**Background**

A supplier of classroom equipment wants a programmable floor robot car for primary schools. A child keys a program into the car itself, puts in a felt pen and watches the car draw its route on paper. The supplier has it made under contract, 20,000 a year, and mends returned cars itself with a screwdriver.

**Goals**

- It looks like a small sports car, with 23 keys (fifteen numbers and commands, four arrows, GO, Menu, two scroll keys) and a display.
- It turns about the pen. After calibration, a 200 mm square closes within 5 mm.
- It drives at 80 mm/s or more on fresh cells.
- It notices an obstacle in front or behind at 2 N or less.
- It has headlights and sound, and reacts to light and claps.
- One set of ordinary AA cells lasts 4 hours of lessons. Programs survive a change of cells.

**Constraints**

- At most 250 mm long, 145 mm wide and 600 g with cells; it spins inside a 300 mm circle.
- Pens: barrel 9 to 11 mm, about 150 mm long, 10 g, shoulder 10 mm behind the tip. The lifted tip clears the paper by 4 mm or more.
- USB mini-B for exchanging programs; sockets for 6.3 mm construction-toy rods.
- Level, dusty floors and tables, with mats up to 1.5 mm thick.
- It survives 100 N pressed down on the roof, 50 N on either end, 0.35 N m on any control that is turned by hand, and being pushed along while a child leans on it.
- EN 71-1 and IEC 62115: cells are reached only with a tool, and a reversed cell does no harm.
- The maker is a plastics moulder with hand assembly. No mould may need more than one side slide, and assembly is by hand, with screwdrivers, soldering irons, glue and small presses.

**Design reasoning**

**A car that turns about its pen**

The pen settles the layout. A car with steered front wheels can't turn on the spot, so every corner would be an arc. I use two driven wheels on one axle line, 98 mm apart, with the pen midway between them. The four wheels that make it look like a car are dummies in the body. A ball castor behind carries the third point, and a skid in front hangs 2 mm above the floor.

The pen takes the place where motors would like to be. From its tube to the tyre's inner face there are 36 mm a side. A motor in line with the axle needs 25 mm for itself, 15 mm for gears and about 3 mm for walls, which is too much. So each motor lies 43 mm ahead of the axle, and the gears bridge the distance.

**Enough pull, but not enough to break teeth**

If all of 600 g rests on the tyres, each slips at 5.9 N / 2 × 0.8 × 22.5 mm = 0.053 N m. A bought 130-size motor gives 0.7 mN m at 5,100 rpm. Through 121:1 at 65 % efficiency that is 0.055 N m, and the 45 mm wheel runs at 42 rpm, or 99 mm/s.

Three stages of about 5:1 would need wheels 25 mm across, and the axle lies only 12 mm above the inside of the floor. Four stages of module 0.5 (10:30, 10:32, 10:35, 10:36) stay under 19 mm. The gears alternate between acetal and nylon, so that unlike plastics mesh. The compound gears turn on 2 mm steel pins; the output shaft runs in brass bushes.

The worst load comes from the child. 100 N on the roof, 16 mm ahead of the axle, tips the car on to its skid: 100 × 16 / 55 = 29 N there, and about 36 N on each tyre, besides the car's own weight. Pushed along like that, a tyre could feed back 36 × 0.8 × 22.5 mm = 0.65 N m. That is 72 N on the last teeth, or about 130 MPa on a 3.6 mm face, and they would break. So the hub drives through a ratchet of two spring beams, which slips at 0.12 N m. The teeth then see 13 N and about 25 MPa, half of what they bear. The shaft bends under 36 N × 5.9 mm; at 2.96 mm diameter that is 83 MPa. But pressed at the roof's edge, all 100 N can land on one tyre: 232 MPa, about where annealed 303 stainless steel yields. A sideways skid would add 36 × 0.8 × 22.5 mm, or about 250 MPa, even under the first load. So the shaft must become thicker or of a harder steel, and then be tested.

Timed motors would lose over a quarter of their speed as the cells fall from 4.5 to 3.3 V, so I count turns. A slotted disc on the motor shaft gives 8 counts a turn, 968 a wheel turn, or 0.15 mm of travel.

**Holding a pen that children push in**

I could hold the pen in the roof, but then its place depends on the seam between two mouldings. Instead its guide tube is moulded with the floor, as are the gearboxes' seats. An acetal sleeve slides in the tube over 39 mm with 0.2 mm of play, which lets the tip wander about 0.15 mm either way. Three fingers close to 8.4 mm and grip the barrel. Three legs between them end in toes that stop the pen's shoulder, so its depth doesn't depend on the paper.

A collar in the roof turns 135 degrees and drives two lugs up ramps on the tube's rim. That lifts the tip 5 mm; at DOWN there are 2 mm of float. The spring gives 0.21 N and the weight of pen and sleeve about 0.12 N, so the tip presses with 0.33 N.

**Feeling a wall without breaking the switch**

Each bumper slides 2 mm against two light springs. In front, the springs reach 2 × 4 mm × 0.12 N/mm = 1.0 N at full travel and two switches add 0.4 N. The body must take a hard blow before the switches do. The front bumper meets the nose, two pillars and a rib behind each leg; the ribs matter when only one corner is hit. The rear one has a lug that meets its guide.

**Keys on a crowned roof, over a flat board**

The roof is curved and a circuit board is flat. Single switches would need stems of many lengths. I use hard ABS caps on one silicone mat, whose plungers differ in height and meet each cap squarely. Carbon pills in the mat close combs on the board. The display sits in a frame on the same board, and foam presses its window to the roof.

**Power**

Three AA cells give 4.5 V. Four would take 59 mm plus walls, and between pen tube and castor there are 62 mm, which leaves nothing for the door's hooks. A CR2032 keeps the programs. Both lie behind one door with a captive screw. Each plus contact lies between shoulders that pass only a cell's nub, and a series FET guards the electronics as well. USB carries data and charges nothing.

**What the moulds ask**

At 20,000 a year the plastic pieces are injection moulded, apart from the die-cut display window: ABS for body, keys and gear cases, PC for bumpers and lenses, acetal for pen sleeve, wheel hubs, castor cup and skid. Body walls are 2 mm. The halves part at 26 mm, through the dummy wheels' centres, so both draw straight; only the USB opening needs a slide. The mat is pressed, the battery contacts are stamped, shafts and bushes are turned, and springs are coiled. Motors, switches, display, speaker, microphone, pins and screws are bought.

**Leads, assembly and repair**

One 14-core harness joins the roof board to the chassis board. Leads between the halves are gripped in moulded forks and have loops of about 100 mm, so they are plugged with the shell tipped on its side. Guards keep them off the tyres. The battery's plug is of the motors' series, larger than the encoders', but has three ways, with its leads in the outer two. A two-way plug like the motors' would also fit a motor's socket, where the battery bypasses power switch, fuse and FET, and the motor's bridge can short the cells when it brakes.

Each drive is built alone: motor and gears go into the open case, then cover, wheel and ratchet star. The lower body takes castor, contacts, chassis board, drives, bumpers, tail board, pen sleeve and collar. The roof takes lenses, keys, board and carrier. Five screws from below close the car, and the same five open it for repair. Drives and boards then come out by screws and plugs; speaker, lamps, light sensor and coin holder are glued, and need screwed or clipped seats before a screwdriver is enough.

**Check against the brief**

- Length 223.6 mm of 250, width 127.2 mm of 145, spin circle 247 mm of 300: met. Mass about 500 g of 600: met.
- Appearance, keys, display, lights, sound and sensors: all fitted.
- Speed 99 mm/s on fresh cells, against 80: met.
- Square within 5 mm: to be tested. The count is fine enough; gear backlash and tyre wear decide it.
- Obstacle at 2 N: about 1.4 N by sum, before friction; to be tested.
- Four hours: to be tested. At 2.3 W throughout it takes 2.0 Ah. Alkaline AA cells give about 1.5 Ah at 0.5 A, or 3 hours, so the pauses in lessons must make up the rest, and their share has to be worked out. The 3.3 V regulator has no headroom left at the end, so one that steps both up and down must replace it. Programs survive a change of cells: met, by the coin cell.
- Pens of 9 to 11 mm: they fit, though the largest just spreads the legs within their play; the grip on the thinnest is to be tested. Lift 5 mm, against 4: met.
- USB: met, by a mini-B socket in the tail. Rod sockets are 6.3 mm at the bottom; their grip is to be tested.
- Mats of 1.5 mm: cleared, with 2 mm under the skid and the rear dummy wheels; how the castor climbs the edge is to be tested. Dust: to be tested.
- 100 N on the roof: not shown for the shaft, which must change as above; mouldings to be tested. 50 N on the ends: to be tested, as the front switches have only 0.4 mm left behind the stops. 0.35 N m on the collar: about 17 N on each 3 mm lug, or 19 MPa at its root, where acetal bears about 60; the collar's slotted barrel is to be tested.
- Pushing under load: the ratchet protects the teeth; its wear is to be tested.
- EN 71-1 and IEC 62115: to be tested. Cells are behind a screw, and a reversed AA cell closes no circuit; a reversed coin cell has no guard yet, so it needs one and is to be tested.
- One slide at most, assembly with the hand tools named: met. Volume: the processes suit 20,000 a year; the hours of hand assembly are still to be worked out.

Some weak spots stay open. A corner key pressed with more than about 4 N rocks the car 3 degrees on to a rear dummy wheel, so the mat's domes must close below that. At the foot of a 3 degree ramp the floor rises 2.9 mm under the skid and the tyres unload, so this is a car for level floors. A pen pushed in at DOWN on paper stops 2 mm short and has no float until it is pushed home at UP, so the collar needs a mark for loading; another nose length shifts float and lift. Speaker, lamps and coin cell share one kind of plug, the two motors another, and the two encoders a third, so until each gets a plug of its own, the leads must be checked before the body is closed.

design.py (build123d, millimetres) builds the pieces and their assembly, and ends with product, the parts list, where each made piece names the folder of its shop programs. Its other words: bodies: what moves as one, the first standing still; joins: how the copies of a body hold; joints: a tree, each at 0 in the pose drawn; holds_by: the pair that keeps a setting, or hand, or load; lifted: off the floor for this move; stops: copies that meet at the end of a range; couples: gears, screws, belts and cables; followers: pushed along until they touch; rolls: how it runs on the floor; springs: their two ends; cables: drawn only; order: each copy with the way it comes from, and how far; show: about six seconds of the product at work; slack: loose by nature, but captive; along: threaded on before the wire is fixed; bends: pressed aside as the other moves; limbs: a latch, tab or flap that bends as part of its piece; yearly: how many are made in a year; spec: the ratings, loads, sizes and flows of such a product; drives: what moves each axis; tools: tool points with their payload. Part 1 of 3:

FILE: design.py
import math
from bisect import bisect
from functools import cache
from itertools import accumulate

from build123d import *

# The pen stands on x = y = 0, the nose points to -y, and the car's left is +x.

# ---------------------------------------------------------------- body
WALL, INNER_WALL = 2.0, 1.6
IN_WALL = 1.3  # bosses and ribs start this far under the skin
DRAFT, RIB_DRAFT = 1.0, 0.6
SEAM, FLOOR = 26.0, 8.5
FLOOR_TOP = FLOOR + WALL
HALF_WIDTH, SIDE_R, CORNER_R = 63.0, 660.0, 4.0
NOSE, NOSE_R = -117.0, 105.0
TAIL, TAIL_R = 97.0, 400.0
TAIL_PANEL = TAIL - WALL - 0.2  # the lower body's tail stands under a lip of the shell
TAIL_LIP = [(-50, 35.0), (0, 40.5), (50, 35.0)]  # x, z
ARCHES = [(-71.0, 23.4), (62.5, 22.5)]  # dummy wheels: y, radius
ARCH_FACE, ARCH_FACE_R, ARCH_CROWN, ARCH_BACK, ARCH_BLEND = 63.6, 19.0, 53.5, 45.0, 3.0
ARCH_CLEAR = 2.0  # the rear dummy wheels come down this near the floor, and prop the car when a corner key is pressed hard
# y, height on the centre line, the crown's fall at x = 50, x of the roof's edge, height of the waist, the waist's step in
ROWS = [
    (-124, 39.5, 7.0, 45.5, 30.0, 1.5),
    (-102, 44.2, 8.0, 49.5, 32.6, 1.5),
    (-82, 48.6, 8.0, 52.0, 36.3, 2.0),
    (-64, 51.8, 5.8, 53.5, 41.3, 2.8),
    (-50, 53.2, 3.0, 53.3, 45.0, 4.0),
    (-42, 56.4, 2.6, 52.5, 47.2, 5.0),
    (-20, 67.2, 1.8, 50.8, 47.0, 7.0),
    (-8, 70.0, 1.2, 50.5, 46.5, 7.6),
    (4, 70.2, 2.0, 50.5, 46.0, 8.0),
    (20, 68.6, 4.3, 50.8, 44.8, 8.0),
    (43, 64.0, 6.6, 50.8, 43.2, 7.2),
    (65, 57.6, 6.8, 50.5, 41.0, 6.2),
    (87, 49.3, 6.0, 51.5, 37.0, 3.0),
    (104, 42.0, 5.0, 51.0, 32.0, 1.5),
]
BELLY = [(-125, 23.0), (-101, 18.0), (-91, FLOOR), (68, FLOOR), (89, 21.0), (102, 23.0)]  # y, z
LIP_IN, LIP_HIGH, LIP_Y = 1.1, 1.5, (-44, 36)  # stepped lip along the doors
PANEL_X, PANEL_Y, SINK, RING_D = 46.5, (-5.0, 92.0), 1.3, 29.0  # sunken key panel, and the ring round the collar
SCREEN, SCREEN_STEP = [(-46.5, -18), (46.5, -18), (49, -47), (-49, -47)], 0.5
SIDE_WINDOW, WINDOW_STEP = [(-40, 49.4), (-14, 62.3), (2, 64.6), (20, 60.8), (43, 54.4), (56, 50.2), (44, 44.8), (19, 45.8)], 0.15  # y, z
WIPER_X, WIPER_W, WIPER_HIGH = (-31.0, 9.0), 1.6, 0.7
WIPER_BLADE, WIPER_ARM = [(-11, -44.3), (11, -44.3)], [(0, -44.3), (1, -47), (21, -50)]
BULGE = [(-70, 5, -0.3), (-85, 11, 0.4), (-97, 15, 1.0), (-101, 15, 0.7), (-105, 14, -0.5)]  # on the bonnet: y, half width, rise
LENS = [(36.0, -72.3), (42.2, -73.0), (45.8, -85.0), (47.5, -97.3), (30.6, -101.8), (32.6, -86.5)]
LAMP_AT, LAMP_Z = (38.5, -86.0), 33.0
EYE_AT, EYE_D, EYE_Z = (0, -82.5), 4.6, 38.0  # light sensor
ROD_SOCKET_AT, ROD_D, ROD_Z = (55.0, 62.5), 6.3, 40.0  # for 6.3 mm construction-toy rods
NOTCH_X, NOTCH_Y, NOTCH_Z = (30.0, 40.0), 88.0, 27.0  # in the tail's lower edge
USB_AT, USB_HOLE = (-23.0, TAIL_PANEL - 1.4, 28.8), (9.0, 5.0)  # USB mini-B
USB_RECESS = (12.5, 32.5, 0.5)  # for the plug's body, open downward: wide, z of its top, deep

# ---------------------------------------------------------------- screws, all
BIG, BIG_PILOT, BIG_CLEAR, BIG_BOSS = 2.6, 2.05, 2.9, 5.6
SMALL, SMALL_PILOT, SMALL_CLEAR, SMALL_BOSS = 2.2, 1.75, 2.5, 4.8
PILLAR_D, WELL_D, GRIP = 8.6, 5.6, 4.3
NOSE_SCREWS = [(24.0, -103.0), (-24.0, -103.0)]
TAIL_SCREWS = [(49.5, 86.0), (-49.5, 86.0)]
BODY_SCREWS = [*((x, y, 24.0) for x, y in NOSE_SCREWS + TAIL_SCREWS), (0, -22.0, 46.0)]  # z: under the head

WHEEL_D, WHEEL_W, TRACK, RIM_D, RIDGE = 45.0, 8.0, 98.0, 39.0, (1.0, 2.0)
AXLE_Z, TYRE_STRETCH = WHEEL_D / 2, 0.9  # the tyre's bore is moulded this much under the rim
MODULE, PINION, SHIFT, BACKLASH = 0.5, 10, 0.35, 0.1
TEETH = (30, 32, 35, 36)  # the wheels, from the motor on
RATIO = math.prod(z / PINION for z in TEETH)  # 121 : 1
SHAFT_Y = [0.0, *accumulate(-MODULE * (z + PINION) / 2 for z in TEETH[::-1])][::-1]  # motor, three pins, axle
CHAMBER, END_PLAY = (26.7, 41.5), 0.2  # the gear chamber's walls in x
FIRST_PAD = 34.2  # the first gear's inner thrust face
GEAR_X = [(FIRST_PAD + END_PLAY, 38.0, 40.5), (30.9, 34.9, 37.4), (CHAMBER[0] + END_PLAY, 31.3, 34.3)]  # pinion from, wheel from, wheel to
OUTPUT_X, PINION_X, DISC_X, DISC_D = (27.1, 30.7), (37.6, 41.0), 36.1, 12.6
PIN_D, PIN_END, PIN_LENGTHS = 2.0, 43.2, (12, 20, 20)
MOTOR_FACE, MOTOR_L, MOTOR_D, MOTOR_FLATS, MOTOR_SHAFT_D = 31.5, 25.0, 20.0, 15.0, 2.0  # size 130
MOTOR_BOSSES = ((6.0, 1.6), (10.0, 2.0))  # front and rear: diameter, length
PINION_BORE = MOTOR_SHAFT_D - 0.05  # on the motor shaft's knurl, which stands 0.05 a side above that
CASE_WALL, CASE_ROOM, LUG, SEAT_PLAY, PIN_PLAY = 1.5, 10.2, 2.0, 0.03, 0.25
CASE_DOWELS, DOWEL_D = [(23.0, -6.6), (22.0, -54.6)], 1.8
CASE_SCREWS = [(22.2, -17.1), (46.0, -40.0)]
CASE_EARS = [(22.2, 7.6), (46.0, -28.0), (13.0, -55.8)]  # two take the wheel's load, the third its tilt
BUSH_BORE, BUSH_D, BUSH_L, BUSH_FLANGE = 3.0, 5.0, 3.6, (6.5, 0.8)
# Slip clutch: two spring beams of the wheel hub press their noses into a notched star on the shaft. A beam gives 8.6 N/mm, so the wheel ratchets at 0.12 N m:
# twice the motor's rated torque, and half of what the last gears bear.
WEB_T, STAR_D, STAR_T, NOTCHES, NOTCH_DEEP, FLANK = 2.0, 18.0, 3.0, 12, 0.5, 40.0
BEAM_R, BEAM_T, BEAM_W, NOSE_TIP, NOSE_BITE, SLIP_TORQUE = 9.4, 1.1, 3.8, 0.5, 0.15, 0.12
HUB_X, STAR_X = CHAMBER[1] + BUSH_L, TRACK / 2 + WEB_T / 2 + 0.1  # the hub lies between the outer bush and the star
JOURNAL_D, GEAR_SEAT_D, COLLAR_D, KNURL_BITE, LEAD_IN = BUSH_BORE - 0.04, 3.2, 4.0, 0.04, 0.3
STAR_SEAT_D = 2.6  # its knurl rises to 2.85, and passes bush and hub
AXLE_X = [CHAMBER[0] + END_PLAY - BUSH_L, *OUTPUT_X, CHAMBER[1] - 2 * END_PLAY, STAR_X, STAR_X + STAR_T + 0.6]  # its steps
ENCODER_Y, ENCODER_X, ENCODER_BOARD, ENCODER_LEAD = SHAFT_Y[0] - 9.1, 37.0, (11.0, 20.0), 4.5

# ---------------------------------------------------------------- pen holder
PEN_D, PEN_TOP, PEN_BITE = 10.0, 147.0, 0.8  # the fingers close to 8.4, and take pens from 9 to 11
PEN_SHOULDER, PEN_NECK = 10.0, 6.4  # of the felt pen: from tip to shoulder, and the nose's diameter there
KNOB_D, KNOB_TOP, KNOB_BORE, WING_HIGH = 23.0, 69.5, 11.4, 5.5
KNOB_SEAT, KNOB_FOOT, KNOB_FLANGE, BARREL_R = 66.0, 41.5, 25.4, 11.05
TUBE_BORE, TUBE_D, TUBE_TOP, GUIDE_PLAY = 14.8, 18.0, 54.5, 0.2
# The pen is put in at UP, until its shoulder stops on the sleeve's toes: it is then LIFT clear of the paper.
# At DOWN the paper holds the lugs FLOAT clear of the cam, and spring and weight press the tip with 0.33 N.
LUG_Z, FLOAT, LIFT, TURN, LUG_AT = 46.0, 2.0, 5.0, 135.0, -67.5  # the lugs' underside while it draws; their direction at DOWN
CAM = [(0, -FLOAT), (10, -FLOAT), (122, LIFT), (TURN, LIFT)]  # degrees, rise
LUG_D, SLEEVE_Z, TOE_T = 3.0, (18.0, 32.0, 51.0), 1.5  # fingers' tips, their roots, spring seat
PEN_SPRING = dict(wire=0.5, outer=14.4, active_coils=4, free_length=20.7, fitted_length=KNOB_TOP - WALL - SLEEVE_Z[2])
# Two arms of the collar click into notched posts at DOWN and at UP, and hold it there with about 50 N mm.
CLICK_AT, CLICK_W, CLICK_ROOT, CLICK_R, CLICK_DEEP, CLICK_TOP = LUG_AT + 90, 4.0, 62.0, 11.3, 0.5, KNOB_FOOT + 4
CLICK_FLANK, CLICK_TIP = 30.0, 0.2  # flat enough not to lock; half the nose's tip
KNOB_REST = KNOB_FOOT - 0.5  # the ribs on which the collar stands until the shell is on; the pen's spring then holds it up to the roof

# ---------------------------------------------------------------- bumpers
TRAVEL, SLIDE_T, SLIDE_PLAY = 2.0, 2.0, 0.3
BAR_Y, BAR_R, BAR_X, BAR_HIGH, LEG_T = NOSE - TRAVEL - 2.2, 117.0, 49.3, 6.0, 2.8
FRONT_PLATE = (33.5, 10.0, BAR_Y - 1.4)  # wide, high, y of its face
CROSSBAR_Y, GUIDE_D = -96.5, 4.8
STOP_RIB_X, STOP_RIB = 48.2, (1.3, 13.0)  # behind each leg, outboard of the switch: thick, long
FRONT_SPRING_AT = (11.0, -107.5, SEAM + SLIDE_T / 2)
REAR_PLATE = (30.0, 27.5, 38.5, TAIL + TRAVEL)  # wide, z from, z to, y of its back
TONGUE_W, PUSHER_Y = 11.0, 78.0
REAR_GUIDE_Y, STOP_LUG = (PUSHER_Y + WALL + 0.05, PUSHER_Y + 2 * WALL), (2.4, 3.0)  # a lug under the tongue meets the guide: long, deep
REAR_SPRING_AT = (11.5, PUSHER_Y, SEAM + SLIDE_T / 2)
BUMPER_SPRING = dict(wire=0.3, outer=4.5, active_coils=8, free_length=14, fitted_length=12)
MICRO, SWITCH_GAP, FRONT_SWITCH_X = (12.8, 6.5, 5.8), 3.5, 37.0
MICRO_PINS, MICRO_PITCH = MICRO[1] + 2, 5.08  # the pins bend to the board this far behind the switch's face; COM is at the lever's root
LEVER_REACH, PUSHER = 2.6, (2.4, 7.4)  # a pusher takes the lever from 2.6 to 0.6 off the switch, which trips at 1.6; its span along the switch

# ---------------------------------------------------------------- keys and display
KEY_BEVEL = 0.9
KEY_UP, KEY_GAP, KEY_FLANGE, KEY_TRAVEL, KEY_WALL = 2.6, 0.4, 1.0, 1.0, 1.2
KEY_TABS = {"Number key": 1.4, "Go key": 1.4, "Menu key": 1.4, "Scroll key": 1.2}  # reach of the two tabs that keep a key in
KEY_TAB_DROP, SCROLL_TAB_Y = 0.05, -0.9  # the tabs' relief for the roof's crown, and their place on a scroll key
EAR_AT, EAR_R, EAR_RIB = -45.0, 8.0, (6.1, 7.9)  # a round key's forked ear, and the roof's rib that clocks it
PILL_D, PILL_T, PILL_GAP = 3.5, 0.5, 0.9
KEY_SIZES = {"Number key": (10.5, 7.8), "Arrow key": (10.0, 10.0), "Go key": (10.5, 10.5), "Menu key": (14.0, 10.5), "Scroll key": (11.0, 10.5)}
BLOCK_AT, BLOCK_PITCH, GO_AT, CROSS = (25.2, 41.6), (14.5, 11.0), (25.2, 16.7), (13.2, 14.3)
KEYS = [  # piece, x, y, turn
    *(("Number key", BLOCK_AT[0] + c * BLOCK_PITCH[0], BLOCK_AT[1] + r * BLOCK_PITCH[1], 0) for r in range(5) for c in (1, 0, -1)),
    *(("Arrow key", GO_AT[0] + a * CROSS[0], GO_AT[1] + b * CROSS[1], 0) for a, b in ((0, -1), (0, 1), (1, 0), (-1, 0))),
    ("Go key", *GO_AT, 0), ("Menu key", -22.0, 8.7, 0), ("Scroll key", -36.5, 1.8, 180), ("Scroll key", -36.5, 14.0, 0)]
BOARD_T, DECK_Z, DECK_TILT = 1.6, 58.3, 16.0  # the roof board's top face
DECK = Plane((0, 0, DECK_Z), x_dir=(1, 0, 0), z_dir=(0, math.sin(math.radians(DECK_TILT)), math.cos(math.radians(DECK_TILT))))
DECK_SCREWS = [(45.0, -6.0), (-45.0, -6.0), (45.0, 31.0), (-45.0, 31.0), (-45.0, 62.0)]  # x, y
DECK_PILOTS, PILOT_D = [(45.0, 1.0), (-45.0, 46.0)], 2.4  # ball-ended pins of the roof that place the board
COLLAR_NOTCH, NOTCH_V = KNOB_FLANGE + 1.6, 0.5  # in board and mat, which pass over the collar's flange
RAIL_DEEP, SEAT_DEEP = 3.0, 4.4  # carrier under the board
MAT_T, MAT_PEGS = 1.0, [(5.0, 28.0), (32.0, 80.0), (-16.5, 16.0)]  # along the deck
LCD_AT, LCD_OPENING, LCD_GLASS = (-21.0, 55.2), (34.0, 61.0), (39.0, 66.0, 2.8)  # along the deck
LCD_HIGH, PANE_T, FRAME_T = 7.2, 1.0, 1.4
FRAME_PEGS, PEG_HOLE = [(-21.0, 33.0), (-8.0, 64.0)], 2.5
GLASS_Z = LCD_HIGH - PANE_T - LCD_GLASS[2]
PAD, PAD_T = (34.0, 46.0, 3.0), 3.0  # foam behind the glass: squeezed by a third, it clamps display and frame
PANE_R, LCD_PLUG_V, FLEX_NOTCH = 1.5, 70.5, 12.0

# ---------------------------------------------------------------- underside and boards, all
DOOR_T, DOOR_X, DOOR_Y, DOOR_SCREW = 1.5, 42.5, (14.8, 67.5), (30.0, 55.0)
DOOR_SLIDE, DOOR_TABS, TAB_W, TOE, HOOK_PLAY, REAR_HOOK_Y = 2.4, (-26.0, 26.0), 8.0, 2.0, 0.2, 64.6
LEDGE = FLOOR + DOOR_T
HOOKS = [(DOOR_Y[0], FLOOR_TOP), (REAR_HOOK_Y, LEDGE + INNER_WALL)]  # y of the stem, z of what the toe catches
CAPTIVE_D, WAIST, CAPTIVE_THREAD = 3.0, (2.2, 6.4), 3.6  # the door's screw is run through a tapped hole in it, and then hangs there by its waist
DOOR_BOSS, DOOR_SEAT, INSERT_L = 6.0, LEDGE + CAPTIVE_THREAD + 0.3, 4.0
INSERT_Z = DOOR_SEAT + 1.2  # the insert goes in from inside; the screw clamps the shoulder between it and the door's boss
CELL_D, CELL_L, CELL_PITCH = 14.3, 50.3, 14.8  # IEC LR6
BAY_AT, BAY_L, BAY_TOP = (-13.0, 38.5), 54.2, LEDGE + 14.7  # the bay's ends back the contacts before these take a set
CELL_Z = LEDGE + CELL_D / 2
CONTACT_T, CONTACT_R, CONTACT_Z, CONTACT_X, CONTACT_TAG = 0.4, 0.8, 35.5, 22.3, 8.0
# A minus leg is a leaf of 1.9 N/mm, bent 2.8 mm further than it sits: 3.2 N on the shortest cell, 5.6 N on the longest.
MINUS_W, MINUS_BENDS, MINUS_LEG, MINUS_TAIL, MINUS_FREE = 9.0, (98.5, 35.0), 17.0, 4.5, 9.0
# A plus leg lies on the bay's end between two shoulders, which pass only a cell's nub: a reversed cell stays PLUS_RECESS off it.
PLUS_W, PLUS_LEG, PLUS_RECESS, NUB_GAP = 5.4, 21.0, 0.5, 6.2
PLUS_X, LEG_W, MINUS_WINDOW = BAY_L / 2 - 0.2 - CONTACT_T, {1: PLUS_W, -1: MINUS_W}, 22.5  # the leaf swings in a window of the bay's roof
POLES = (1, -1, 1)  # where the cells' plus ends point, along x
COIN_AT, COIN_HOLDER, COIN_TAGS, COIN = (30.5, 34.8), (22.4, 27.5, 6.3), 24.6, (20.0, 3.2)  # CR2032
COIN_LIP, COIN_LAP, COIN_SLIDE = 0.9, 1.2, 1.5  # the cell is slid under the holder's lip, and snaps behind the plus clip
CASTOR_Y, BALL_D, BALL_PLAY, CASTOR_EARS = 78.5, 10.0, 0.5, 10.0  # the ball lies loose in its cage, so that fluff doesn't jam it
CUP_CLEAR, SKID_CLEAR = 2.4, 2.0  # both pass a 2 mm mat while the tyres stay down
SKID_Y, SKID_D, SKID_TOP = -55.0, 5.0, FLOOR + 2.5
SPEAKER_Y, SPEAKER_D, SPEAKER_Z = -76.0, 28.0, FLOOR_TOP + 1.5
POWER_Z, POWER_X, POWER_Y = 19.5, 47.0, (CROSSBAR_Y + SWITCH_GAP, -61.0)  # the chassis board
POWER_SCREWS = [(24.0, -89.0), (-24.0, -89.0), (43.0, -65.0), (-43.0, -65.0)]
SLIDERS, SLIDER, SLIDER_THROW, SLIDER_KNOB = [(27.0, -77.0), (-27.0, -77.0)], (12.7, 6.6, 6.4), 2.2, 3.8
MIC_AT, MIC_D = (-40.5, -77.0), 9.7
TAIL_Z, TAIL_BOARD_SCREWS, TAIL_LEAD_AT = USB_AT[2] + 2, [(-35.0, 78.0), (19.0, 73.0), (-19.0, 78.0)], (-24.0, 69.0)
# name: connector, x, y; the roof board's are along the deck
# The light sensor's leads take the middle two of four ways, so that its plug can't be swapped with any other
# The battery's take the outer two of three, so that its plug enters no motor's socket
POWER_PLUGS = {"encoder R": ("GH3", -33.5, -65), "motor R": ("PH2", -24.5, -65), "harness": ("GH14", -7, -65), "battery": ("PH3", 14, -65),
               "motor L": ("PH2", 24.5, -65), "encoder L": ("GH3", 33.5, -65), "lamp R": ("GH2", -14.5, -88.5), "eye": ("GH4", -5, -88.5),
               "speaker": ("GH2", 5, -88.5), "lamp L": ("GH2", 14.5, -88.5)}
ROOF_PLUGS = {"harness": ("GH14", -13, 24), "coin": ("GH2", 35, 47.5), "tail": ("GH5", -16, 58)}
# forks that grip the leads: x, y, z of the lead, its diameter
FLOOR_FORKS = {"harness front": (-16.5, -26.0, 38.5, 3.0), "harness rear": (-16.5, 10.5, 38.5, 3.0), "battery": (16.5, -26.0, 37.0, 1.2),
               "tail": (-22.0, 59.0, 29.0, 1.6), "coin": (23.5, 41.0, 25.0, 1.0)}
BONNET_FORKS = {"lamp L": (30.0, -75.0, 37.5, 1.0), "lamp R": (-30.0, -75.0, 37.5, 1.0), "eye": (6.0, -72.0, 40.0, 1.0)}
GUARD_X, GUARD_Y, GUARD_Z = (42.6, 43.8), (-21.0, 26.0), 35.5  # walls between the leads and the tyres: on the floor up to this height, from there on the carrier


# ================================================================ shared features
class Post(BasePartObject):
    """A drafted round boss or core pin, d across at its tip."""

    def __init__(self, d, root, tip, draft=RIB_DRAFT, mode=Mode.ADD):
        high = abs(tip - root)
        base = Plane((0, 0, root), z_dir=(0, 0, tip - root))
        super().__init__(Solid.make_cone(d / 2 + high * math.tan(math.radians(draft)), d / 2, high, base), mode=mode)


class Rib(BasePartObject):
    """A drafted block or pocket, spanning xs and ys at its tip."""

    def __init__(self, xs, ys, root, tip, draft=RIB_DRAFT, mode=Mode.ADD):
        grow = 2 * abs(tip - root) * math.tan(math.radians(draft))
        base = Plane((sum(xs) / 2, sum(ys) / 2, root), x_dir=(1, 0, 0), z_dir=(0, 0, tip - root))
        face = Face.make_rect(abs(xs[1] - xs[0]) + grow, abs(ys[1] - ys[0]) + grow, base)
        super().__init__(Solid.extrude_taper(face, Vector(0, 0, tip - root), draft), mode=mode)


class Slab(BasePartObject):
    """A plain block between the given bounds."""

    def __init__(self, xs, ys, zs, mode=Mode.ADD):
        spans = (xs, ys, zs)
        super().__init__(Solid.make_box(*(abs(b - a) for a, b in spans), Plane(tuple(min(s) for s in spans))), mode=mode)


class Rod(BasePartObject):
    """A plain cylinder along z, or along x."""

    def __init__(self, d, start, end, along=(0, 0, 1), mode=Mode.ADD):
        super().__init__(Solid.make_cylinder(d / 2, abs(end - start), Plane(Vector(along) * min(start, end), z_dir=along)), mode=mode)


class Fork(BasePartObject):
    """A blade across y that stands on `root`, with a flared slot that grips a lead of diameter d at height z."""

    def __init__(self, d, root, z, mode=Mode.ADD):
        way, r = math.copysign(1, z - root), d / 2
        tip = z + way * (r + 2.5)
        slot = [(r, z - way * (r + 0.6)), (r + 0.04, tip - way), (r + 0.6, tip), (r + 0.6, tip + way)]
        with BuildPart(mode=Mode.PRIVATE) as fork:
            Rib(about(0, d + 2.6), about(0, 1.4), root, tip)
            extrude(outline([*slot, *((-x, z) for x, z in slot[::-1])], plane=Plane.XZ), amount=2, both=True, mode=CUT)
        super().__init__(fork.part, mode=mode)


X, CUT, KEEP = (1, 0, 0), Mode.SUBTRACT, Mode.INTERSECT
HALF_TURN = [Rot(0, 0, 0), Rot(0, 0, 180)]


def about(middle, size):
    return (middle - size / 2, middle + size / 2)


def both(x, *rest):
    return [(x, *rest), (-x, *rest)]


def level(z):
    return Plane.XY.offset(z)


def polar(r, degrees):
    return (r * math.cos(math.radians(degrees)), r * math.sin(math.radians(degrees)))


def outline(points, radius=0.0, plane=Plane.XY):
    """A polygon with rounded corners, counter-clockwise."""
    turn = sum(a[0] * b[1] - a[1] * b[0] for a, b in zip(points, [*points[1:], points[0]]))
    with BuildSketch(plane) as shape:
        Polygon(*(points if turn > 0 else points[::-1]), align=None)
        if radius:
            fillet(shape.vertices(), radius)
    return shape.sketch


def turned(points):
    """The half section (r, z) of a round piece."""
    return outline(points, plane=Plane.XZ)


def deck_z(y, below=0.0):
    """The height at y of the roof board's top face, or of a plane `below` it."""
    return DECK_Z - y * math.tan(math.radians(DECK_TILT)) - below / math.cos(math.radians(DECK_TILT))


def on_deck(u, v, h=0.0):
    return tuple(DECK.from_local_coords((u, v, h)))


# ================================================================ the skin
def row_at(y):
    """The row at y, on curves that pass through ROWS and never overshoot them."""
    rates = [[(v - u) / (b[0] - a[0]) for u, v in zip(a, b)] for a, b in zip(ROWS, ROWS[1:])]
    slopes = [rates[0], *([2 * p * q / (p + q) if p * q > 0 else 0 for p, q in zip(a, b)] for a, b in zip(rates, rates[1:])), rates[-1]]
    k = min(max(bisect([r[0] for r in ROWS], y) - 1, 0), len(ROWS) - 2)
    h = ROWS[k + 1][0] - ROWS[k][0]
    t = (y - ROWS[k][0]) / h
    return [(1 + 2 * t) * (1 - t) ** 2 * a + t * (1 - t) ** 2 * h * p + t * t * (3 - 2 * t) * b + t * t * (t - 1) * h * q
            for a, b, p, q in zip(ROWS[k], ROWS[k + 1], slopes[k], slopes[k + 1])]


def cross_section(y, inset, sink):
    """The shell's outline across y, `inset` inside the skin: door, waist, side window, roof edge, crown."""
    _, top, fall, edge, waist, step = row_at(y)
    slope = row_at(y + 0.5)[1] - row_at(y - 0.5)[1]
    drop = sink * min(max((y + 16) / 10, 0), 1)
    top -= inset * math.hypot(1, slope) + drop
    side = HALF_WIDTH - SIDE_R + math.sqrt(SIDE_R**2 - y**2) - inset
    edge, waist = edge - 0.9 * inset, waist - 0.7 * inset - 0.4 * drop
    crown = lambda x: (x, top - fall * (x / 50) ** 2)
    door, glass, sill = waist - SEAM, crown(edge)[1] - waist, side - step
    near = min(5 / glass, 0.45)
    half = [(side + 0.15, SEAM - 5), (side - 0.05, SEAM + 0.2 * door), (side - 0.2 * step, waist - 0.35 * door),
            (side - 0.8 * step, waist - 0.08 * door), (sill, waist + 0.12 * glass), (edge + near * (sill - edge), waist + (1 - near) * glass),
            crown(edge), crown(edge - 5), crown(32), crown(16)]
    poles = [(x, y, z) for x, z in [*half, crown(0), *((-x, z) for x, z in half[::-1])]]
    spans = len(poles) - 3
    curve = Edge.make_bspline(poles, [0, 0, 0, *range(spans + 1), spans, spans, spans], 3)
    return Wire([curve, Edge.make_line(poles[-1], poles[0])])


@cache
def hull(inset=0.0, sink=0.0):
    """Bonnet, screen, roof and sides as one loft, which runs past nose and tail."""
    return Solid.make_loft([cross_section(y, inset, sink) for y in range(ROWS[0][0], ROWS[-1][0] + 1, 6)])


def plan(inset=0.0, tail=TAIL, sides=True):
    """The body's outline at the seam; without its sides, only nose and tail bound it."""
    front = lambda x: (x, NOSE + NOSE_R - math.sqrt((NOSE_R - inset) ** 2 - x * x))
    back = lambda x: (x, tail - TAIL_R + math.sqrt((TAIL_R - inset) ** 2 - x * x))
    with BuildSketch(level(SEAM)) as shape:
        with BuildLine():
            ThreePointArc(front(-70), front(0), front(70))
            Line(front(70), back(70))
            ThreePointArc(back(70), back(0), back(-70))
            Line(back(-70), front(-70))
        make_face()
        if sides:
            door = [(HALF_WIDTH - SIDE_R + math.sqrt((SIDE_R - inset) ** 2 - y * y), y) for y in range(-120, 121, 30)]
            with BuildLine():
                left, right = Spline(door), Spline([(-x, -y) for x, y in door])
                Line(left @ 1, right @ 0)
                Line(right @ 1, left @ 0)
            make_face(mode=KEEP)
            fillet(shape.vertices(), CORNER_R - inset)
    return shape.sketch


@cache
def arches(inset, up):
    """The four dummy wheels, leaning in from the seam by the draft. The rear ones' lower halves hang a little below the seam."""
    face, back, flat, wheels = ARCH_FACE - inset, ARCH_BACK + inset, ARCH_FACE_R - 0.55 * inset, []
    for y, radius in ARCHES:
        r, drop = radius - inset, (SEAM - ARCH_CLEAR - radius) * (up < 0 < y)
        with BuildPart() as wheel:
            with BuildSketch():
                with BuildLine():
                    Polyline((face, flat), (face, 0), (back - 1, 0), (back, 13))
                    Bezier((back, 13), (back + 0.5, r - 4.5), (back + 3.5 - 0.4 * inset, r), (ARCH_CROWN, r))
                    Bezier((ARCH_CROWN, r), (face - 5.8 + 0.5 * inset, r), (face - 2.4 + 0.3 * inset, r - 0.42 * (r - flat)), (face, flat))
                make_face()
            revolve(axis=Axis.X)
            if drop:
                split(bisect_by=Plane.XY, keep=Keep.BOTTOM)
                extrude(wheel.faces().sort_by(Axis.Z)[-1], amount=drop + 1)
        one = (Pos(0, 0, -drop) if drop else Rot(-90 * up, 0, 0)) * wheel.part
        wheels += [Pos(0, y, SEAM) * turn * one.rotate(Axis((face, 0, 0), (0, 1, 0)), -DRAFT * up) for turn in HALF_TURN]
    return wheels


def off_seam(edges, joins):
    """Those of the edges that lie along `joins`, and not in the seam."""
    return [e for e in edges if abs((e @ 0.5).Z - SEAM) > 0.1 and any(join.distance_to(e @ 0.5) < 0.001 for join in joins)]


@cache
def upper_form(inset=0.0, sink=0.0):
    """The body above the seam as one solid."""
    with BuildPart() as form:
        extrude(plan(inset, sides=False), amount=50, taper=3)
        add(hull(inset, sink), mode=KEEP)
        if not inset:
            skin = max(form.faces(), key=lambda f: f.area)
            fillet([e for e in skin.edges() if e.bounding_box().max.Z > SEAM + 1], 3.0)
        add(arches(inset, 1))
        joins = form.edges(Select.NEW)
        split(bisect_by=level(SEAM))
        if not inset:
            fillet(off_seam(form.edges(), joins), ARCH_BLEND)
    return form.part


@cache
def lower_form(inset=0.0):
    """The body below the seam as one solid."""
    with BuildPart() as form:
        extrude(plan(inset, TAIL_PANEL), amount=-20, taper=3)
        with BuildSketch(Plane.YZ) as side:
            add(outline([*BELLY, (BELLY[-1][0], 40), (BELLY[0][0], 40)]))
            fillet(side.vertices().filter_by_position(Axis.X, BELLY[1][0] - 1, BELLY[-2][0] + 1), 8)
            if inset:
                offset(amount=-inset)
        extrude(amount=70, both=True, mode=KEEP)
        low = [f for f in form.faces() if f.normal_at().Z < -0.5]
        fillet([e for f in low for e in f.edges() if sum(e.is_same(k) for g in low for k in g.edges()) == 1], 2.5 - inset)
        add(arches(inset, -1))
        joins = form.edges(Select.NEW)
        split(bisect_by=level(SEAM), keep=Keep.BOTTOM)
        if not inset:
            fillet(off_seam(form.edges(), joins), ARCH_BLEND)
    return form.part


def above(sketch, skin):
    """What stands over a solid within an outline that is drawn in plan."""
    with BuildPart() as room:
        extrude(Pos(0, 0, SEAM + 4) * sketch, amount=50)
        add(skin, mode=CUT)
    return room.part


def roof_at(x, y, solid):
    """The point and the normal of a loft's top face."""
    point, normal = max(solid.find_intersection_points(Axis((x, y, 100), (0, 0, -1))), key=lambda hit: hit[0].Z)
    return point, normal * math.copysign(1, normal.Z)


@cache
def key_planes():
    """Each key's seat: the top of its flange, square to the ceiling and just under it."""
    planes, ceiling = [], hull(WALL, SINK)
    for kind, x, y, turn in KEYS:
        _, normal = roof_at(x, y, ceiling)
        point, normal = roof_at(x - WALL * normal.X, y - WALL * normal.Y, ceiling)
        across = Vector(0, 1, 0).cross(normal) * math.cos(math.radians(turn))
        reach = KEY_SIZES[kind][1] / 2 + KEY_FLANGE
        sag = max((point - roof_at(point.X, y, ceiling)[0]).dot(normal) for y in about(point.Y, 2 * reach)) if kind in ("Menu key", "Arrow key") else 0.02
        if kind == "Arrow key":
            x, y = polar(EAR_R + 0.5, EAR_AT)
            sag = max(sag, (point - roof_at(point.X + x, point.Y + y, ceiling)[0]).dot(normal))
        planes.append(Plane(point - normal * (sag + 0.03), x_dir=across, z_dir=normal))
    return planes


def key_outline(kind, grow=0.0):
    wide, long = KEY_SIZES[kind]
    with BuildSketch() as shape:
        if kind == "Arrow key":
            Circle(wide / 2)
        elif kind == "Scroll key":
            add(outline([*both(wide / 2, -long / 2)[::-1], (wide / 2, 1.8), (0, long / 2 + 0.3), (-wide / 2, 1.8)], 2.2))
        else:
            RectangleRounded(wide, long, 2.2)
        if grow:
            offset(amount=grow)
    return shape.sketch


def lens_outline(grow=0.0, way=1):
    with BuildSketch() as shape:
        add(outline([(way * x, y) for x, y in LENS], 2.6))
        if grow:
            offset(amount=grow)
    return shape.sketch


def lcd_room():
    """What the display and its frame take up under the roof."""
    wide, long = (size + 2 * FRAME_T + 0.8 for size in LCD_GLASS[:2])
    front, rear = on_deck(0, LCD_AT[1] - long / 2, LCD_HIGH - 4)[1], on_deck(0, LCD_AT[1] + long / 2, LCD_HIGH)[1]
    with BuildPart() as room:
        Rib(about(LCD_AT[0], wide - 0.3), (front, rear - 0.3), SEAM + 4, 62)
        split(bisect_by=DECK.offset(LCD_HIGH), keep=Keep.BOTTOM)
    return room.part


def lip_band(outer, inner, past=0.0):
    """A strip of the seam along both doors, between two insets."""
    with BuildSketch(level(SEAM)) as band:
        add(plan(outer))
        add(plan(inner), mode=CUT)
        with Locations((0, sum(LIP_Y) / 2)):
            Rectangle(140, LIP_Y[1] - LIP_Y[0] + 2 * past, mode=KEEP)
    return band.sketch


def lcd_well(grow):
    """The display's well: sloping sides from the glass up past the roof."""
    foot = [on_deck(u, v, LCD_HIGH) for u, v in zip(about(LCD_AT[0], LCD_OPENING[0] + 2 * grow), about(LCD_AT[1], LCD_OPENING[1] + 2 * grow))]
    (x0, y0, z0), (x1, y1, z1) = foot
    ring = lambda points, r: (face := Face(Wire.make_polygon(points))).fillet_2d(r + grow, face.vertices()).outer_wire()
    high, flare = 12.0, (2.0, 4.0, 1.5, 5.5)  # outer side, inner side, front, rear
    return Solid.make_loft([ring([(x0, y0, z0), (x1, y0, z0), (x1, y1, z1), (x0, y1, z1)], 1.0),
                            ring([(x0 - flare[0], y0 - flare[2], z0 + high), (x1 + flare[1], y0 - flare[2], z0 + high),
                                  (x1 + flare[1], y1 + flare[3], z1 + high), (x0 - flare[0], y1 + flare[3], z1 + high)], 3.0)], ruled=True)


def tail_opening(grow=0.0):
    """Under the tail's lip, in x and z; the tab in its middle holds the rear bumper down."""
    (x, low), (_, high) = TAIL_LIP[2], TAIL_LIP[1]
    tab = TONGUE_W / 2 + 0.1 - grow
    with BuildSketch(Plane.XZ) as shape:
        with BuildLine():
            ThreePointArc((-x - grow, low + grow), (0, high + grow), (x + grow, low + grow))
            Polyline((x + grow, low + grow), (x + grow + 0.3, SEAM - 1), (-x - grow - 0.3, SEAM - 1), (-x - grow, low + grow))
        make_face()
        foot = SEAM if grow else SEAM + SLIDE_T + SLIDE_PLAY
        add(outline([*both(tab, foot), *both(tab + 0.3, high + 1)[::-1]]), mode=CUT)
    return shape.sketch


@cache
def make_upper_shell():
    with BuildPart(mode=Mode.PRIVATE) as inside:
        # bosses for the body's screws, with their pilot holes
        for x, y, z in BODY_SCREWS:
            with Locations((x, y)):
                Post(BIG_BOSS + ((x, y) in NOSE_SCREWS), 72, z + GRIP)
                Post(BIG_PILOT - 0.1, z + GRIP, roof_at(x, y, hull(WALL, SINK))[0].Z - 0.8, mode=CUT)
        # bosses that end on the roof board's slope
        for x, y in DECK_SCREWS:
            with Locations((x, y)):
                Post(SMALL_BOSS, 72, deck_z(y) - 1)
            Rib((x + math.copysign(1.5, x), math.copysign(56, x)), about(y, 1.2), 72, deck_z(y) + 2)
            with Locations(DECK.shift_origin((x, y, deck_z(y)))):
                Slab((-4, 4), (-4, 4), (-3, 0), mode=CUT)
        # the board's pilot pins, ribs that clock the round keys, and forks for the leads under the bonnet
        for x, y in DECK_PILOTS:
            with Locations((x, y)):
                Post(PILOT_D, 72, deck_z(y, 0.35))
            with Locations((x, y, deck_z(y, 0.35))):
                Sphere(PILOT_D / 2, arc_size2=0)
        for (kind, *_), seat in zip(KEYS, key_planes()):
            if kind == "Arrow key":
                with Locations(Pos(seat.origin.X, seat.origin.Y) * Rot(0, 0, EAR_AT)):
                    Rib(EAR_RIB, about(0, 1.0), 72, (seat.location * Pos(*polar(EAR_R, EAR_AT), -KEY_FLANGE - KEY_TRAVEL)).position.Z)
        for x, y, z, d in BONNET_FORKS.values():
            with Locations((x, y)):
                Fork(d, 55, z)
        # seat of the pen collar, socket of the light sensor, walls of the rod sockets and of the display's well
        Post(RING_D - 2, 72, KNOB_SEAT)
        with Locations(EYE_AT):
            Post(7.6, 52, EYE_Z)
        with Locations(*both(*ROD_SOCKET_AT)):
            Post(ROD_D + 3, 60, ROD_Z - INNER_WALL)
        add(lcd_well(2.4))

    with BuildPart(mode=Mode.PRIVATE) as room:
        add(upper_form(WALL, SINK))
        add(inside.part, mode=CUT)

    with BuildPart(mode=Mode.PRIVATE) as openings:
        # keys, collar, lenses, light sensor and rod sockets
        extrude([Pos(p.origin + p.z_dir * (WALL / 2) - Vector(0, 0, 4)) * Rot(0, 0, turn) * key_outline(kind, KEY_GAP).face()
                 for (kind, _, _, turn), p in zip(KEYS, key_planes())], amount=8)
        Post(KNOB_D + 0.4, 75, KNOB_SEAT - 1)
        Post(KNOB_D + 0.2, KNOB_SEAT, KNOB_SEAT + 0.5, 45)
        extrude([Pos(0, 0, SEAM + 6) * lens_outline(0.1, way).face() for way in (1, -1)], amount=20, dir=(0, 0, 1))
        with Locations(EYE_AT):
            Rod(EYE_D, EYE_Z, 55)
            Rod(5.15, EYE_Z - 1, EYE_Z + 7)
        with Locations(*both(*ROD_SOCKET_AT)):
            Post(ROD_D, 60, ROD_Z)
        # the display's well, and room for its frame
        add(lcd_well(0))
        add(lcd_room())
        # pilot holes of the key board's screws
        for x, y in DECK_SCREWS:
            with Locations((x, y)):
                Post(SMALL_PILOT, deck_z(y) - 1, deck_z(y) + 6.5)
        # slots for the front bumper, the tail's opening, and the rebate for the lip
        for way in (1, -1):
            Rib((way * (BAR_X - LEG_T - 1), way * (BAR_X + 0.7)), (-112, -100), SEAM - 1, SEAM + BAR_HIGH + SLIDE_PLAY, DRAFT)
        Rib(about(0, TONGUE_W + 2 * SLIDE_PLAY), (NOSE - 1, NOSE + WALL + 1), SEAM - 1, SEAM + SLIDE_T + SLIDE_PLAY, DRAFT)
        extrude(Pos(0, TAIL + 1, 0) * tail_opening(), amount=8.5, dir=(0, -1, 0))
        extrude(lip_band(LIP_IN - 0.1, WALL + 1, 0.3), amount=LIP_HIGH + 0.2)

    with BuildSketch(mode=Mode.PRIVATE) as panel:
        with Locations((0, sum(PANEL_Y) / 2)):
            RectangleRounded(2 * PANEL_X, PANEL_Y[1] - PANEL_Y[0], 3.5)
        Circle(RING_D / 2, mode=CUT)

    with BuildPart(mode=Mode.PRIVATE) as wipers:
        with BuildSketch(level(SEAM + 20)):
            with Locations(*((x, 0) for x in WIPER_X)):
                for (a, b), wide in ((WIPER_BLADE, WIPER_W), (WIPER_ARM[:2], WIPER_W - 0.2), (WIPER_ARM[1:], WIPER_W)):
                    SlotCenterPoint(tuple((p + q) / 2 for p, q in zip(a, b)), b, wide)
        extrude(amount=20)
        add(Pos(0, 0, WIPER_HIGH) * hull(), mode=KEEP)

    with BuildPart(mode=Mode.PRIVATE) as windows:
        extrude(outline(SIDE_WINDOW, 0.6, Plane.YZ), amount=70, both=True)
        add(hull(WINDOW_STEP), mode=CUT)

    with BuildPart(mode=Mode.PRIVATE) as bulge:
        loft([Pos(0, y, roof_at(0, y, hull())[0].Z + rise - 1.6) * Rot(90, 0, 0) * Face(Wire.make_ellipse(wide, 1.6)) for y, wide, rise in BULGE])

    with BuildPart() as shell:
        add(upper_form())
        add([above(outline(SCREEN, 1.0), Pos(0, 0, -SCREEN_STEP) * hull()), above(panel.sketch, Pos(0, 0, -SINK) * hull()), windows.part], mode=CUT)
        add([bulge.part, wipers.part])
        add(room.part, mode=CUT)
        add(openings.part, mode=CUT)
    return shell.part


def tube_r(z):
    """The radius of the pen tube's drafted bore."""
    return TUBE_BORE / 2 - (TUBE_TOP - z) * math.tan(math.radians(RIB_DRAFT))


def pen_cam():
    """What is cut from the pen tube's rim for one lug: the gap under it at DOWN, the ramp, and the rest at UP."""
    inner, outer, side = TUBE_BORE / 2 - 1, TUBE_D / 2 + 1, LUG_D / 2 + 0.01
    sector = lambda a, b: outline([polar(inner, a), polar(outer, a), polar(outer + 1, (a + b) / 2), polar(outer, b), polar(inner, b)])
    with BuildPart() as cam:
        for angle, rise, ys in ((0, -FLOAT, (-side, 0)), (TURN, LIFT, (0, side))):
            with Locations(Rot(0, 0, angle)):
                Rib((inner, outer), ys, TUBE_TOP + 1, LUG_Z + rise)
        for (a, low), (b, high) in zip(CAM, CAM[1:]):
            z = LUG_Z + low
            if low == high:
                extrude(Pos(0, 0, z) * sector(a - 2, b), amount=12)
            else:
                path = Edge.make_helix((high - low) * 360 / (b - a), high - low, TUBE_BORE / 2, (0, 0, z)).rotate(Axis.Z, a)
                sweep(Rot(0, 0, a) * turned([(inner, z), (outer, z), (outer, z + 12), (inner, z + 12)]), path, is_frenet=True)
    return cam.part


def click_post():
    """On +x: a notch for the nose of the collar's arm between two ramps, and a rib on which the collar stands."""
    r, notch = CLICK_R, CLICK_TIP + CLICK_DEEP / math.tan(math.radians(CLICK_FLANK))
    half = [(r + CLICK_DEEP, CLICK_TIP), (r, notch), (r - 0.05, notch + 0.3), (r + 0.4, 2.4), (r + 1.8, 2.4)]
    with BuildPart() as post:
        extrude(outline([*half, *((x, -y) for x, y in half[::-1])], plane=level(CLICK_TOP)), amount=KNOB_REST - CLICK_TOP, taper=-RIB_DRAFT)
        Rib((r - 0.15, r + 1.9), about(0, 5), FLOOR + 1, KNOB_REST)
        Rib((TUBE_BORE / 2 + 0.5, r), (-0.6, 0.6), FLOOR + 1, KNOB_REST)
    return post.part


def contact_places():
    """Screws of the four battery contacts: the minus terminal and a bridge at one end of the bay, the plus terminal and a bridge at the other."""
    at = lambda turn, y: Pos(*BAY_AT, CONTACT_Z) * turn * Pos(-CONTACT_X, y, 0)
    return [at(turn, CELL_PITCH) for turn in HALF_TURN], [at(turn, -CELL_PITCH / 2) for turn in HALF_TURN]


def screw_room():
    """Over the door, in x and y: where its boss passes as the door slides."""
    (x, y), r = DOOR_SCREW, DOOR_BOSS / 2 + 0.3
    return about(x, 2 * r), (y - r, y + r + DOOR_SLIDE)


def usb_recess():
    """In the tail panel, round the socket; it follows the tail's curve."""
    x, (wide, top, deep) = USB_AT[0], USB_RECESS
    face = lambda x: TAIL_PANEL - TAIL_R + math.sqrt(TAIL_R**2 - x * x) - deep
    left, right = about(x, wide)
    with BuildPart() as recess:
        extrude(outline([(left, face(left)), (right, face(right)), (right, TAIL), (left, TAIL)], plane=level(top)), amount=-13)
    return recess.part

@cache
def make_lower_body():
    bay_x, bay_y = about(BAY_AT[0], BAY_L), about(BAY_AT[1], 3 * CELL_PITCH)
    coin_x, coin_y, coin_top = about(COIN_AT[0], COIN_HOLDER[0] + 0.3), about(COIN_AT[1], COIN_HOLDER[1] + 0.3), LEDGE + COIN_HOLDER[2]
    wider = lambda span, by=INNER_WALL: (span[0] - by, span[1] + by)
    rebate_x, rebate_y = about(0, 2 * DOOR_X + 0.4), (DOOR_Y[0] - 0.2, DOOR_Y[1] + DOOR_SLIDE)
    contacts = [place.position for places in contact_places() for place in places]
    screw_x, screw_y = screw_room()
    root, slide_top = FLOOR + 1, SEAM + SLIDE_T

    with BuildPart(mode=Mode.PRIVATE) as inside:
        # pillars of the body's screws; the front ones guide the bumper
        for x, y, z in BODY_SCREWS:
            with Locations((x, y)):
                Post(PILLAR_D, root, z + WALL)
                Post(GUIDE_D if (x, y) in NOSE_SCREWS else BIG_BOSS + 1, z + WALL, z + GRIP)
        # bosses of the gear cases, the boards, the skid and the door
        for spots, d, tip in (([s for at in CASE_EARS for s in both(*at)], BIG_BOSS, AXLE_Z - LUG), (POWER_SCREWS, SMALL_BOSS, POWER_Z),
                              (TAIL_BOARD_SCREWS, SMALL_BOSS, TAIL_Z), ([(0, SKID_Y)], SKID_D + 3.2, SKID_TOP + INNER_WALL), ([DOOR_SCREW], 8.0, INSERT_Z + INSERT_L)):
            with Locations(*spots):
                Post(d, root, tip)
        # ribs that place the gear cases
        for way in (1, -1):
            Rib((way * (CHAMBER[0] - CASE_WALL - 0.15), way * (CHAMBER[0] - CASE_WALL - 3)), about(-9, 1.2), root, FLOOR_TOP + 3.5)
            Rib((way * 14, way * 15.2), (SHAFT_Y[0] + MOTOR_FLATS / 2 + CASE_WALL + 0.3, -31), root, FLOOR_TOP + 3.5)
        # battery bay, coin cell's pocket, and the pad over the door's rebate
        Rib(wider(rebate_x, 1.5), wider(rebate_y, 1.5), root, LEDGE + INNER_WALL)
        Rib(wider(bay_x, 1.4), wider(bay_y, 1.4), root, BAY_TOP + INNER_WALL)
        Rib(wider(coin_x), wider(coin_y), root, coin_top + INNER_WALL)
        Rib(wider(screw_x, 1.8), wider(screw_y, 1.8), root, DOOR_SEAT + INNER_WALL)
        with Locations(*((p.X, p.Y) for p in contacts)):
            Post(SMALL_BOSS, BAY_TOP, CONTACT_Z)
        # pen tube, with the collar's click posts and two more ribs on which it stands
        Post(TUBE_D, root, TUBE_TOP)
        with Locations(*(turn * Rot(0, 0, CLICK_AT + angle) for turn in HALF_TURN for angle in (0, TURN))):
            add(click_post())
        with PolarLocations(0, 2, 90):
            Rib((TUBE_BORE / 2 + 0.5, KNOB_D / 2), (-0.6, 0.6), root, KNOB_REST)
        # forks for the leads, and a guard between these and the left tyre; on the right, the battery bay stands there
        for x, y, z, d in FLOOR_FORKS.values():
            with Locations((x, y)):
                Fork(d, root, z)
        Rib(GUARD_X, (DOOR_Y[0] - 2.4, GUARD_Y[1]), root, GUARD_Z - 0.5)
        # spring seats
        for (x, y, z), way in ((FRONT_SPRING_AT, 1), (REAR_SPRING_AT, -1)):
            seat = y + way * BUMPER_SPRING["fitted_length"]
            for side in (x, -x):
                Rib(about(side, 7.6), (seat - way * 2, seat + way * 1.4), root, z + 3)
                Rib(about(side, BUMPER_SPRING["outer"] + 0.3), (seat - way * 3, seat), z + 4, z - BUMPER_SPRING["outer"] / 2 - 0.1, mode=CUT)
        # the front bumper's corner stops, each tied to the nose under the bumper's leg
        stop = CROSSBAR_Y + TRAVEL + 0.05
        for x in (STOP_RIB_X, -STOP_RIB_X):
            Rib(about(x, STOP_RIB[0]), (stop, stop + STOP_RIB[1]), root, slide_top)
            Rib(about(x, STOP_RIB[0] - 0.2), (NOSE, stop + 1), root, SEAM - 0.5)
        # the rear bumper's guide and stop, and two posts under the key board's carrier
        Rib(about(0, TONGUE_W + 6), REAR_GUIDE_Y, root, slide_top)
        Rib(about(0, TONGUE_W + 0.4), (PUSHER_Y, PUSHER_Y + 6), slide_top + 1, SEAM, mode=CUT)
        Rib(about(BLOCK_AT[0], 1.6), (77, 82), root, deck_z(82, BOARD_T + RAIL_DEEP) - 0.05)
        rail = about(DECK_SCREWS[2][1], 2)
        Rib((bay_x[1] - 4, bay_x[1] + 1), rail, BAY_TOP, deck_z(rail[1], BOARD_T + RAIL_DEEP) - 0.05)
        # seats of speaker and microphone, hoods of the tail's notches
        with Locations((0, SPEAKER_Y)):
            Post(SPEAKER_D + 2.8, root, SPEAKER_Z + 2)
        with Locations(MIC_AT):
            Post(MIC_D + 3, root, FLOOR_TOP + 4)
        for way in (1, -1):
            Rib([way * x for x in wider(NOTCH_X, 1.5)], (NOTCH_Y - 1.5, TAIL_PANEL - 2.8), root, NOTCH_Z + 1.5)
        add(lower_form(IN_WALL) + Slab((-54.5, 54.5), (-112, TAIL_PANEL), (SEAM, 70), Mode.PRIVATE), mode=KEEP)

    with BuildPart(mode=Mode.PRIVATE) as tail_panel:
        extrude(plan(0, TAIL_PANEL, False), amount=16, taper=DRAFT)
        extrude(Pos(0, 0, 16) * plan(WALL - 0.5, TAIL_PANEL, False), amount=-16, taper=0.7, mode=CUT)
        extrude(Pos(0, TAIL + 1, 0) * tail_opening(-0.3), amount=12, dir=(0, -1, 0), mode=KEEP)

    with BuildPart(mode=Mode.PRIVATE) as bays:
        # door rebate, cell bays, and windows for the door's tabs and the contacts
        Slab(rebate_x, rebate_y, (FLOOR - 1, LEDGE))
        Rib(wider(bay_x, -0.15), bay_y, LEDGE, BAY_TOP)
        for y in about(BAY_AT[1], CELL_PITCH):
            Rib(about(BAY_AT[0], 30), about(y, 1.2), BAY_TOP, BAY_TOP - 3, mode=CUT)
        # for each cell, the shoulders at its plus end, and its polarity sunk in the bay's roof
        for k, way in enumerate(POLES, -1):
            with Locations(Pos(BAY_AT[0], BAY_AT[1] + k * CELL_PITCH) * HALF_TURN[way < 0]):
                for side in (1, -1):
                    Rib((PLUS_X - PLUS_RECESS + 0.06, BAY_L), (side * (NUB_GAP / 2 + 0.1), side * (NUB_GAP / 2 + 1.5)), BAY_TOP, LEDGE + 1.5, mode=CUT)
                    Slab(about(side * 12, 5), about(0, 1), (BAY_TOP, BAY_TOP + 0.3))
                Slab(about(12, 1), about(0, 5), (BAY_TOP, BAY_TOP + 0.3))
        Rib(coin_x, coin_y, LEDGE, coin_top)
        with Locations(*((COIN_AT[0], y) for y in about(COIN_AT[1], COIN_TAGS))):
            Rod(2.2, coin_top, coin_top + WALL)
        for x in DOOR_TABS:
            Slab(about(x, TAB_W + 0.6), (DOOR_Y[0] - 3, DOOR_Y[0] + 4), (FLOOR_TOP, FLOOR_TOP + 2.4))
            for y, catch in HOOKS:
                Slab(about(x, TAB_W + 0.6), (y - 0.2, y + 4), (LEDGE, catch))
        for k, way in enumerate(POLES, -1):
            with Locations(Pos(BAY_AT[0], BAY_AT[1] + k * CELL_PITCH) * HALF_TURN[way < 0]):
                Slab((PLUS_X - 1.2, BAY_L / 2 - 0.2), about(0, PLUS_W + 0.6), (BAY_TOP, BAY_TOP + WALL))
                Slab((-BAY_L / 2 + 0.2, -MINUS_WINDOW), about(0, MINUS_W + 0.6), (BAY_TOP, BAY_TOP + WALL))
        Rib(screw_x, screw_y, LEDGE, DOOR_SEAT)
        with Locations(DOOR_SCREW):
            Rod(CAPTIVE_D + 0.2, DOOR_SEAT, INSERT_Z)
            Rod(4.0, INSERT_Z, INSERT_Z + INSERT_L)

    with BuildPart(mode=Mode.PRIVATE) as openings:
        # screw wells and pilot holes
        for x, y, z in BODY_SCREWS:
            with Locations((x, y)):
                Post(WELL_D, 0, z)
                Rod(BIG_CLEAR, z, z + GRIP + 1)
        for spots, d, mouth, end in (([s for at in CASE_EARS for s in both(*at)], BIG_PILOT, AXLE_Z - LUG, FLOOR_TOP + 0.5),
                                     (POWER_SCREWS, SMALL_PILOT, POWER_Z, FLOOR_TOP + 1), (TAIL_BOARD_SCREWS, SMALL_PILOT, TAIL_Z, TAIL_Z - 13),
                                     ([(p.X, p.Y) for p in contacts], SMALL_PILOT, CONTACT_Z, BAY_TOP + 1),
                                     (both(CASTOR_EARS, CASTOR_Y), SMALL_PILOT, BALL_D, BALL_D + 7)):
            with Locations(*spots):
                Post(d, mouth, end)
        with Locations((0, SKID_Y)):
            Rod(SKID_D + 0.15, FLOOR - 1, SKID_TOP)
            Rod(SMALL_CLEAR, SKID_TOP, SKID_TOP + WALL)
        # pen bore and cam
        Post(2 * tube_r(FLOOR - 1), TUBE_TOP + 0.5, FLOOR - 1)
        with PolarLocations(0, 2, LUG_AT):
            add(pen_cam())
        # USB opening and the tail's notches
        add(usb_recess())
        Slab(about(USB_AT[0], USB_HOLE[0]), (TAIL_PANEL - 4, TAIL), about(USB_AT[2], USB_HOLE[1]))
        for way in (1, -1):
            Rib([way * x for x in NOTCH_X], (NOTCH_Y, TAIL + 2), FLOOR, NOTCH_Z)
        # wheel slots, switch slots, grille and microphone port
        with BuildSketch(level(FLOOR - 1)):
            with Locations(*both(TRACK / 2, 0)):
                RectangleRounded(WHEEL_W + 1.4, 42, 1.5)
            with Locations(*SLIDERS):
                RectangleRounded(SLIDER_KNOB + SLIDER_THROW + 0.8, SLIDER_KNOB + 0.8, 0.8)
            with Locations(MIC_AT):
                Circle(1.25)
            with Locations((0, SPEAKER_Y)):
                with GridLocations(3.6, 0, 5, 1):
                    SlotOverall(15, 1.6, rotation=90)
        extrude(amount=WALL + 1.5)
        with Locations((0, SPEAKER_Y)):
            Rod(SPEAKER_D + 0.2, SPEAKER_Z, SPEAKER_Z + 3)
            Rod(SPEAKER_D - 2.4, FLOOR_TOP, SPEAKER_Z)
        with Locations(MIC_AT):
            Post(MIC_D + 0.4, FLOOR_TOP + 5, FLOOR_TOP)

    with BuildPart() as body:
        add(lower_form())
        # the castor's pad, cored out between its two bosses
        with BuildSketch(Plane((0, CASTOR_Y, BALL_D + 7.5))):
            SlotCenterToCenter(2 * CASTOR_EARS, 9)
        extrude(amount=-7.5, taper=2)
        add(lower_form(WALL), mode=CUT)
        Rib(about(0, 2 * CASTOR_EARS - SMALL_BOSS - 1.2), (CASTOR_Y - 2.6, CASTOR_Y + 0.9), BALL_D + 10, BALL_D + WALL, mode=CUT)
        with Locations(*both(CASTOR_EARS, CASTOR_Y)):
            Post(SMALL_BOSS, BALL_D + 1, BALL_D + 8.5)
        extrude(lip_band(LIP_IN, WALL), amount=LIP_HIGH)
        add([inside.part, tail_panel.part])
        add([bays.part, openings.part], mode=CUT)
    return body.part


# ================================================================ outside fittings
@cache
def make_left_lens():
    """Flush with the bonnet, on a flange that is bonded under it."""
    ceiling = Pos(0, 0, -0.03) * hull(WALL, SINK)
    with BuildPart(mode=Mode.PRIVATE) as flange:
        extrude(Pos(0, 0, SEAM + 4) * lens_outline(1.3), amount=25, dir=(0, 0, 1))
        add(ceiling, mode=KEEP)
    with BuildPart() as lens:
        extrude(Pos(0, 0, SEAM + 4) * lens_outline(), amount=25, dir=(0, 0, 1))
        add(hull(), mode=KEEP)
        add(flange.part)
        add(Pos(0, 0, -1.1) * ceiling, mode=CUT)
        with Locations(LAMP_AT):
            Post(5.6, LAMP_Z + 7.5, LAMP_Z + 1)
            Rod(3.15, LAMP_Z, LAMP_Z + 5.8, mode=CUT)
    return lens.part


def make_right_lens():
    with BuildPart() as lens:
        add(make_left_lens())
        mirror(about=Plane.YZ, mode=Mode.REPLACE)
    return lens.part


def make_key(kind):
    """A hollow cap on a flange; the cross of ribs in it rests on the flat top of the mat's plunger."""
    wide, long = KEY_SIZES[kind]
    top, drop = WALL + KEY_UP, 0 if kind == "Arrow key" else KEY_TAB_DROP
    with BuildPart() as key:
        extrude(Pos(0, 0, -drop) * key_outline(kind), amount=top + drop - KEY_BEVEL, taper=2)
        extrude(key.faces().sort_by(Axis.Z)[-1], amount=KEY_BEVEL, taper=42)
        with BuildSketch(level(-drop)):
            if kind == "Arrow key":
                Circle(wide / 2 + KEY_FLANGE)
                with Locations(Rot(0, 0, EAR_AT)):
                    RectangleRounded(EAR_R, 3.8, 0.8, align=(Align.MIN, Align.CENTER))
                with Locations(Rot(0, 0, EAR_AT) * Pos(EAR_R, 0)):
                    Rectangle(2 * (EAR_R - wide / 2 - 0.3), 1.8, mode=CUT)
            elif kind in ("Menu key", "Go key"):
                add(key_outline(kind))
                RectangleRounded(wide - 4.6, long + 2 * KEY_TABS[kind], 0.8)
            else:
                add(key_outline(kind))
                with Locations((0, SCROLL_TAB_Y * (kind == "Scroll key"))):
                    RectangleRounded(wide + 2 * KEY_TABS[kind], 3.2, 0.8)
        extrude(amount=-KEY_FLANGE)
        extrude(Pos(0, 0, -drop - KEY_FLANGE) * key_outline(kind, -KEY_WALL), amount=top + drop + KEY_FLANGE - 1.4, taper=2, mode=CUT)
        Rib(about(0, wide - KEY_WALL), about(0, 1), top - 1.4, -KEY_FLANGE)
        Rib(about(0, 1), about(0, long - KEY_WALL), top - 1.4, -KEY_FLANGE)
    return key.part
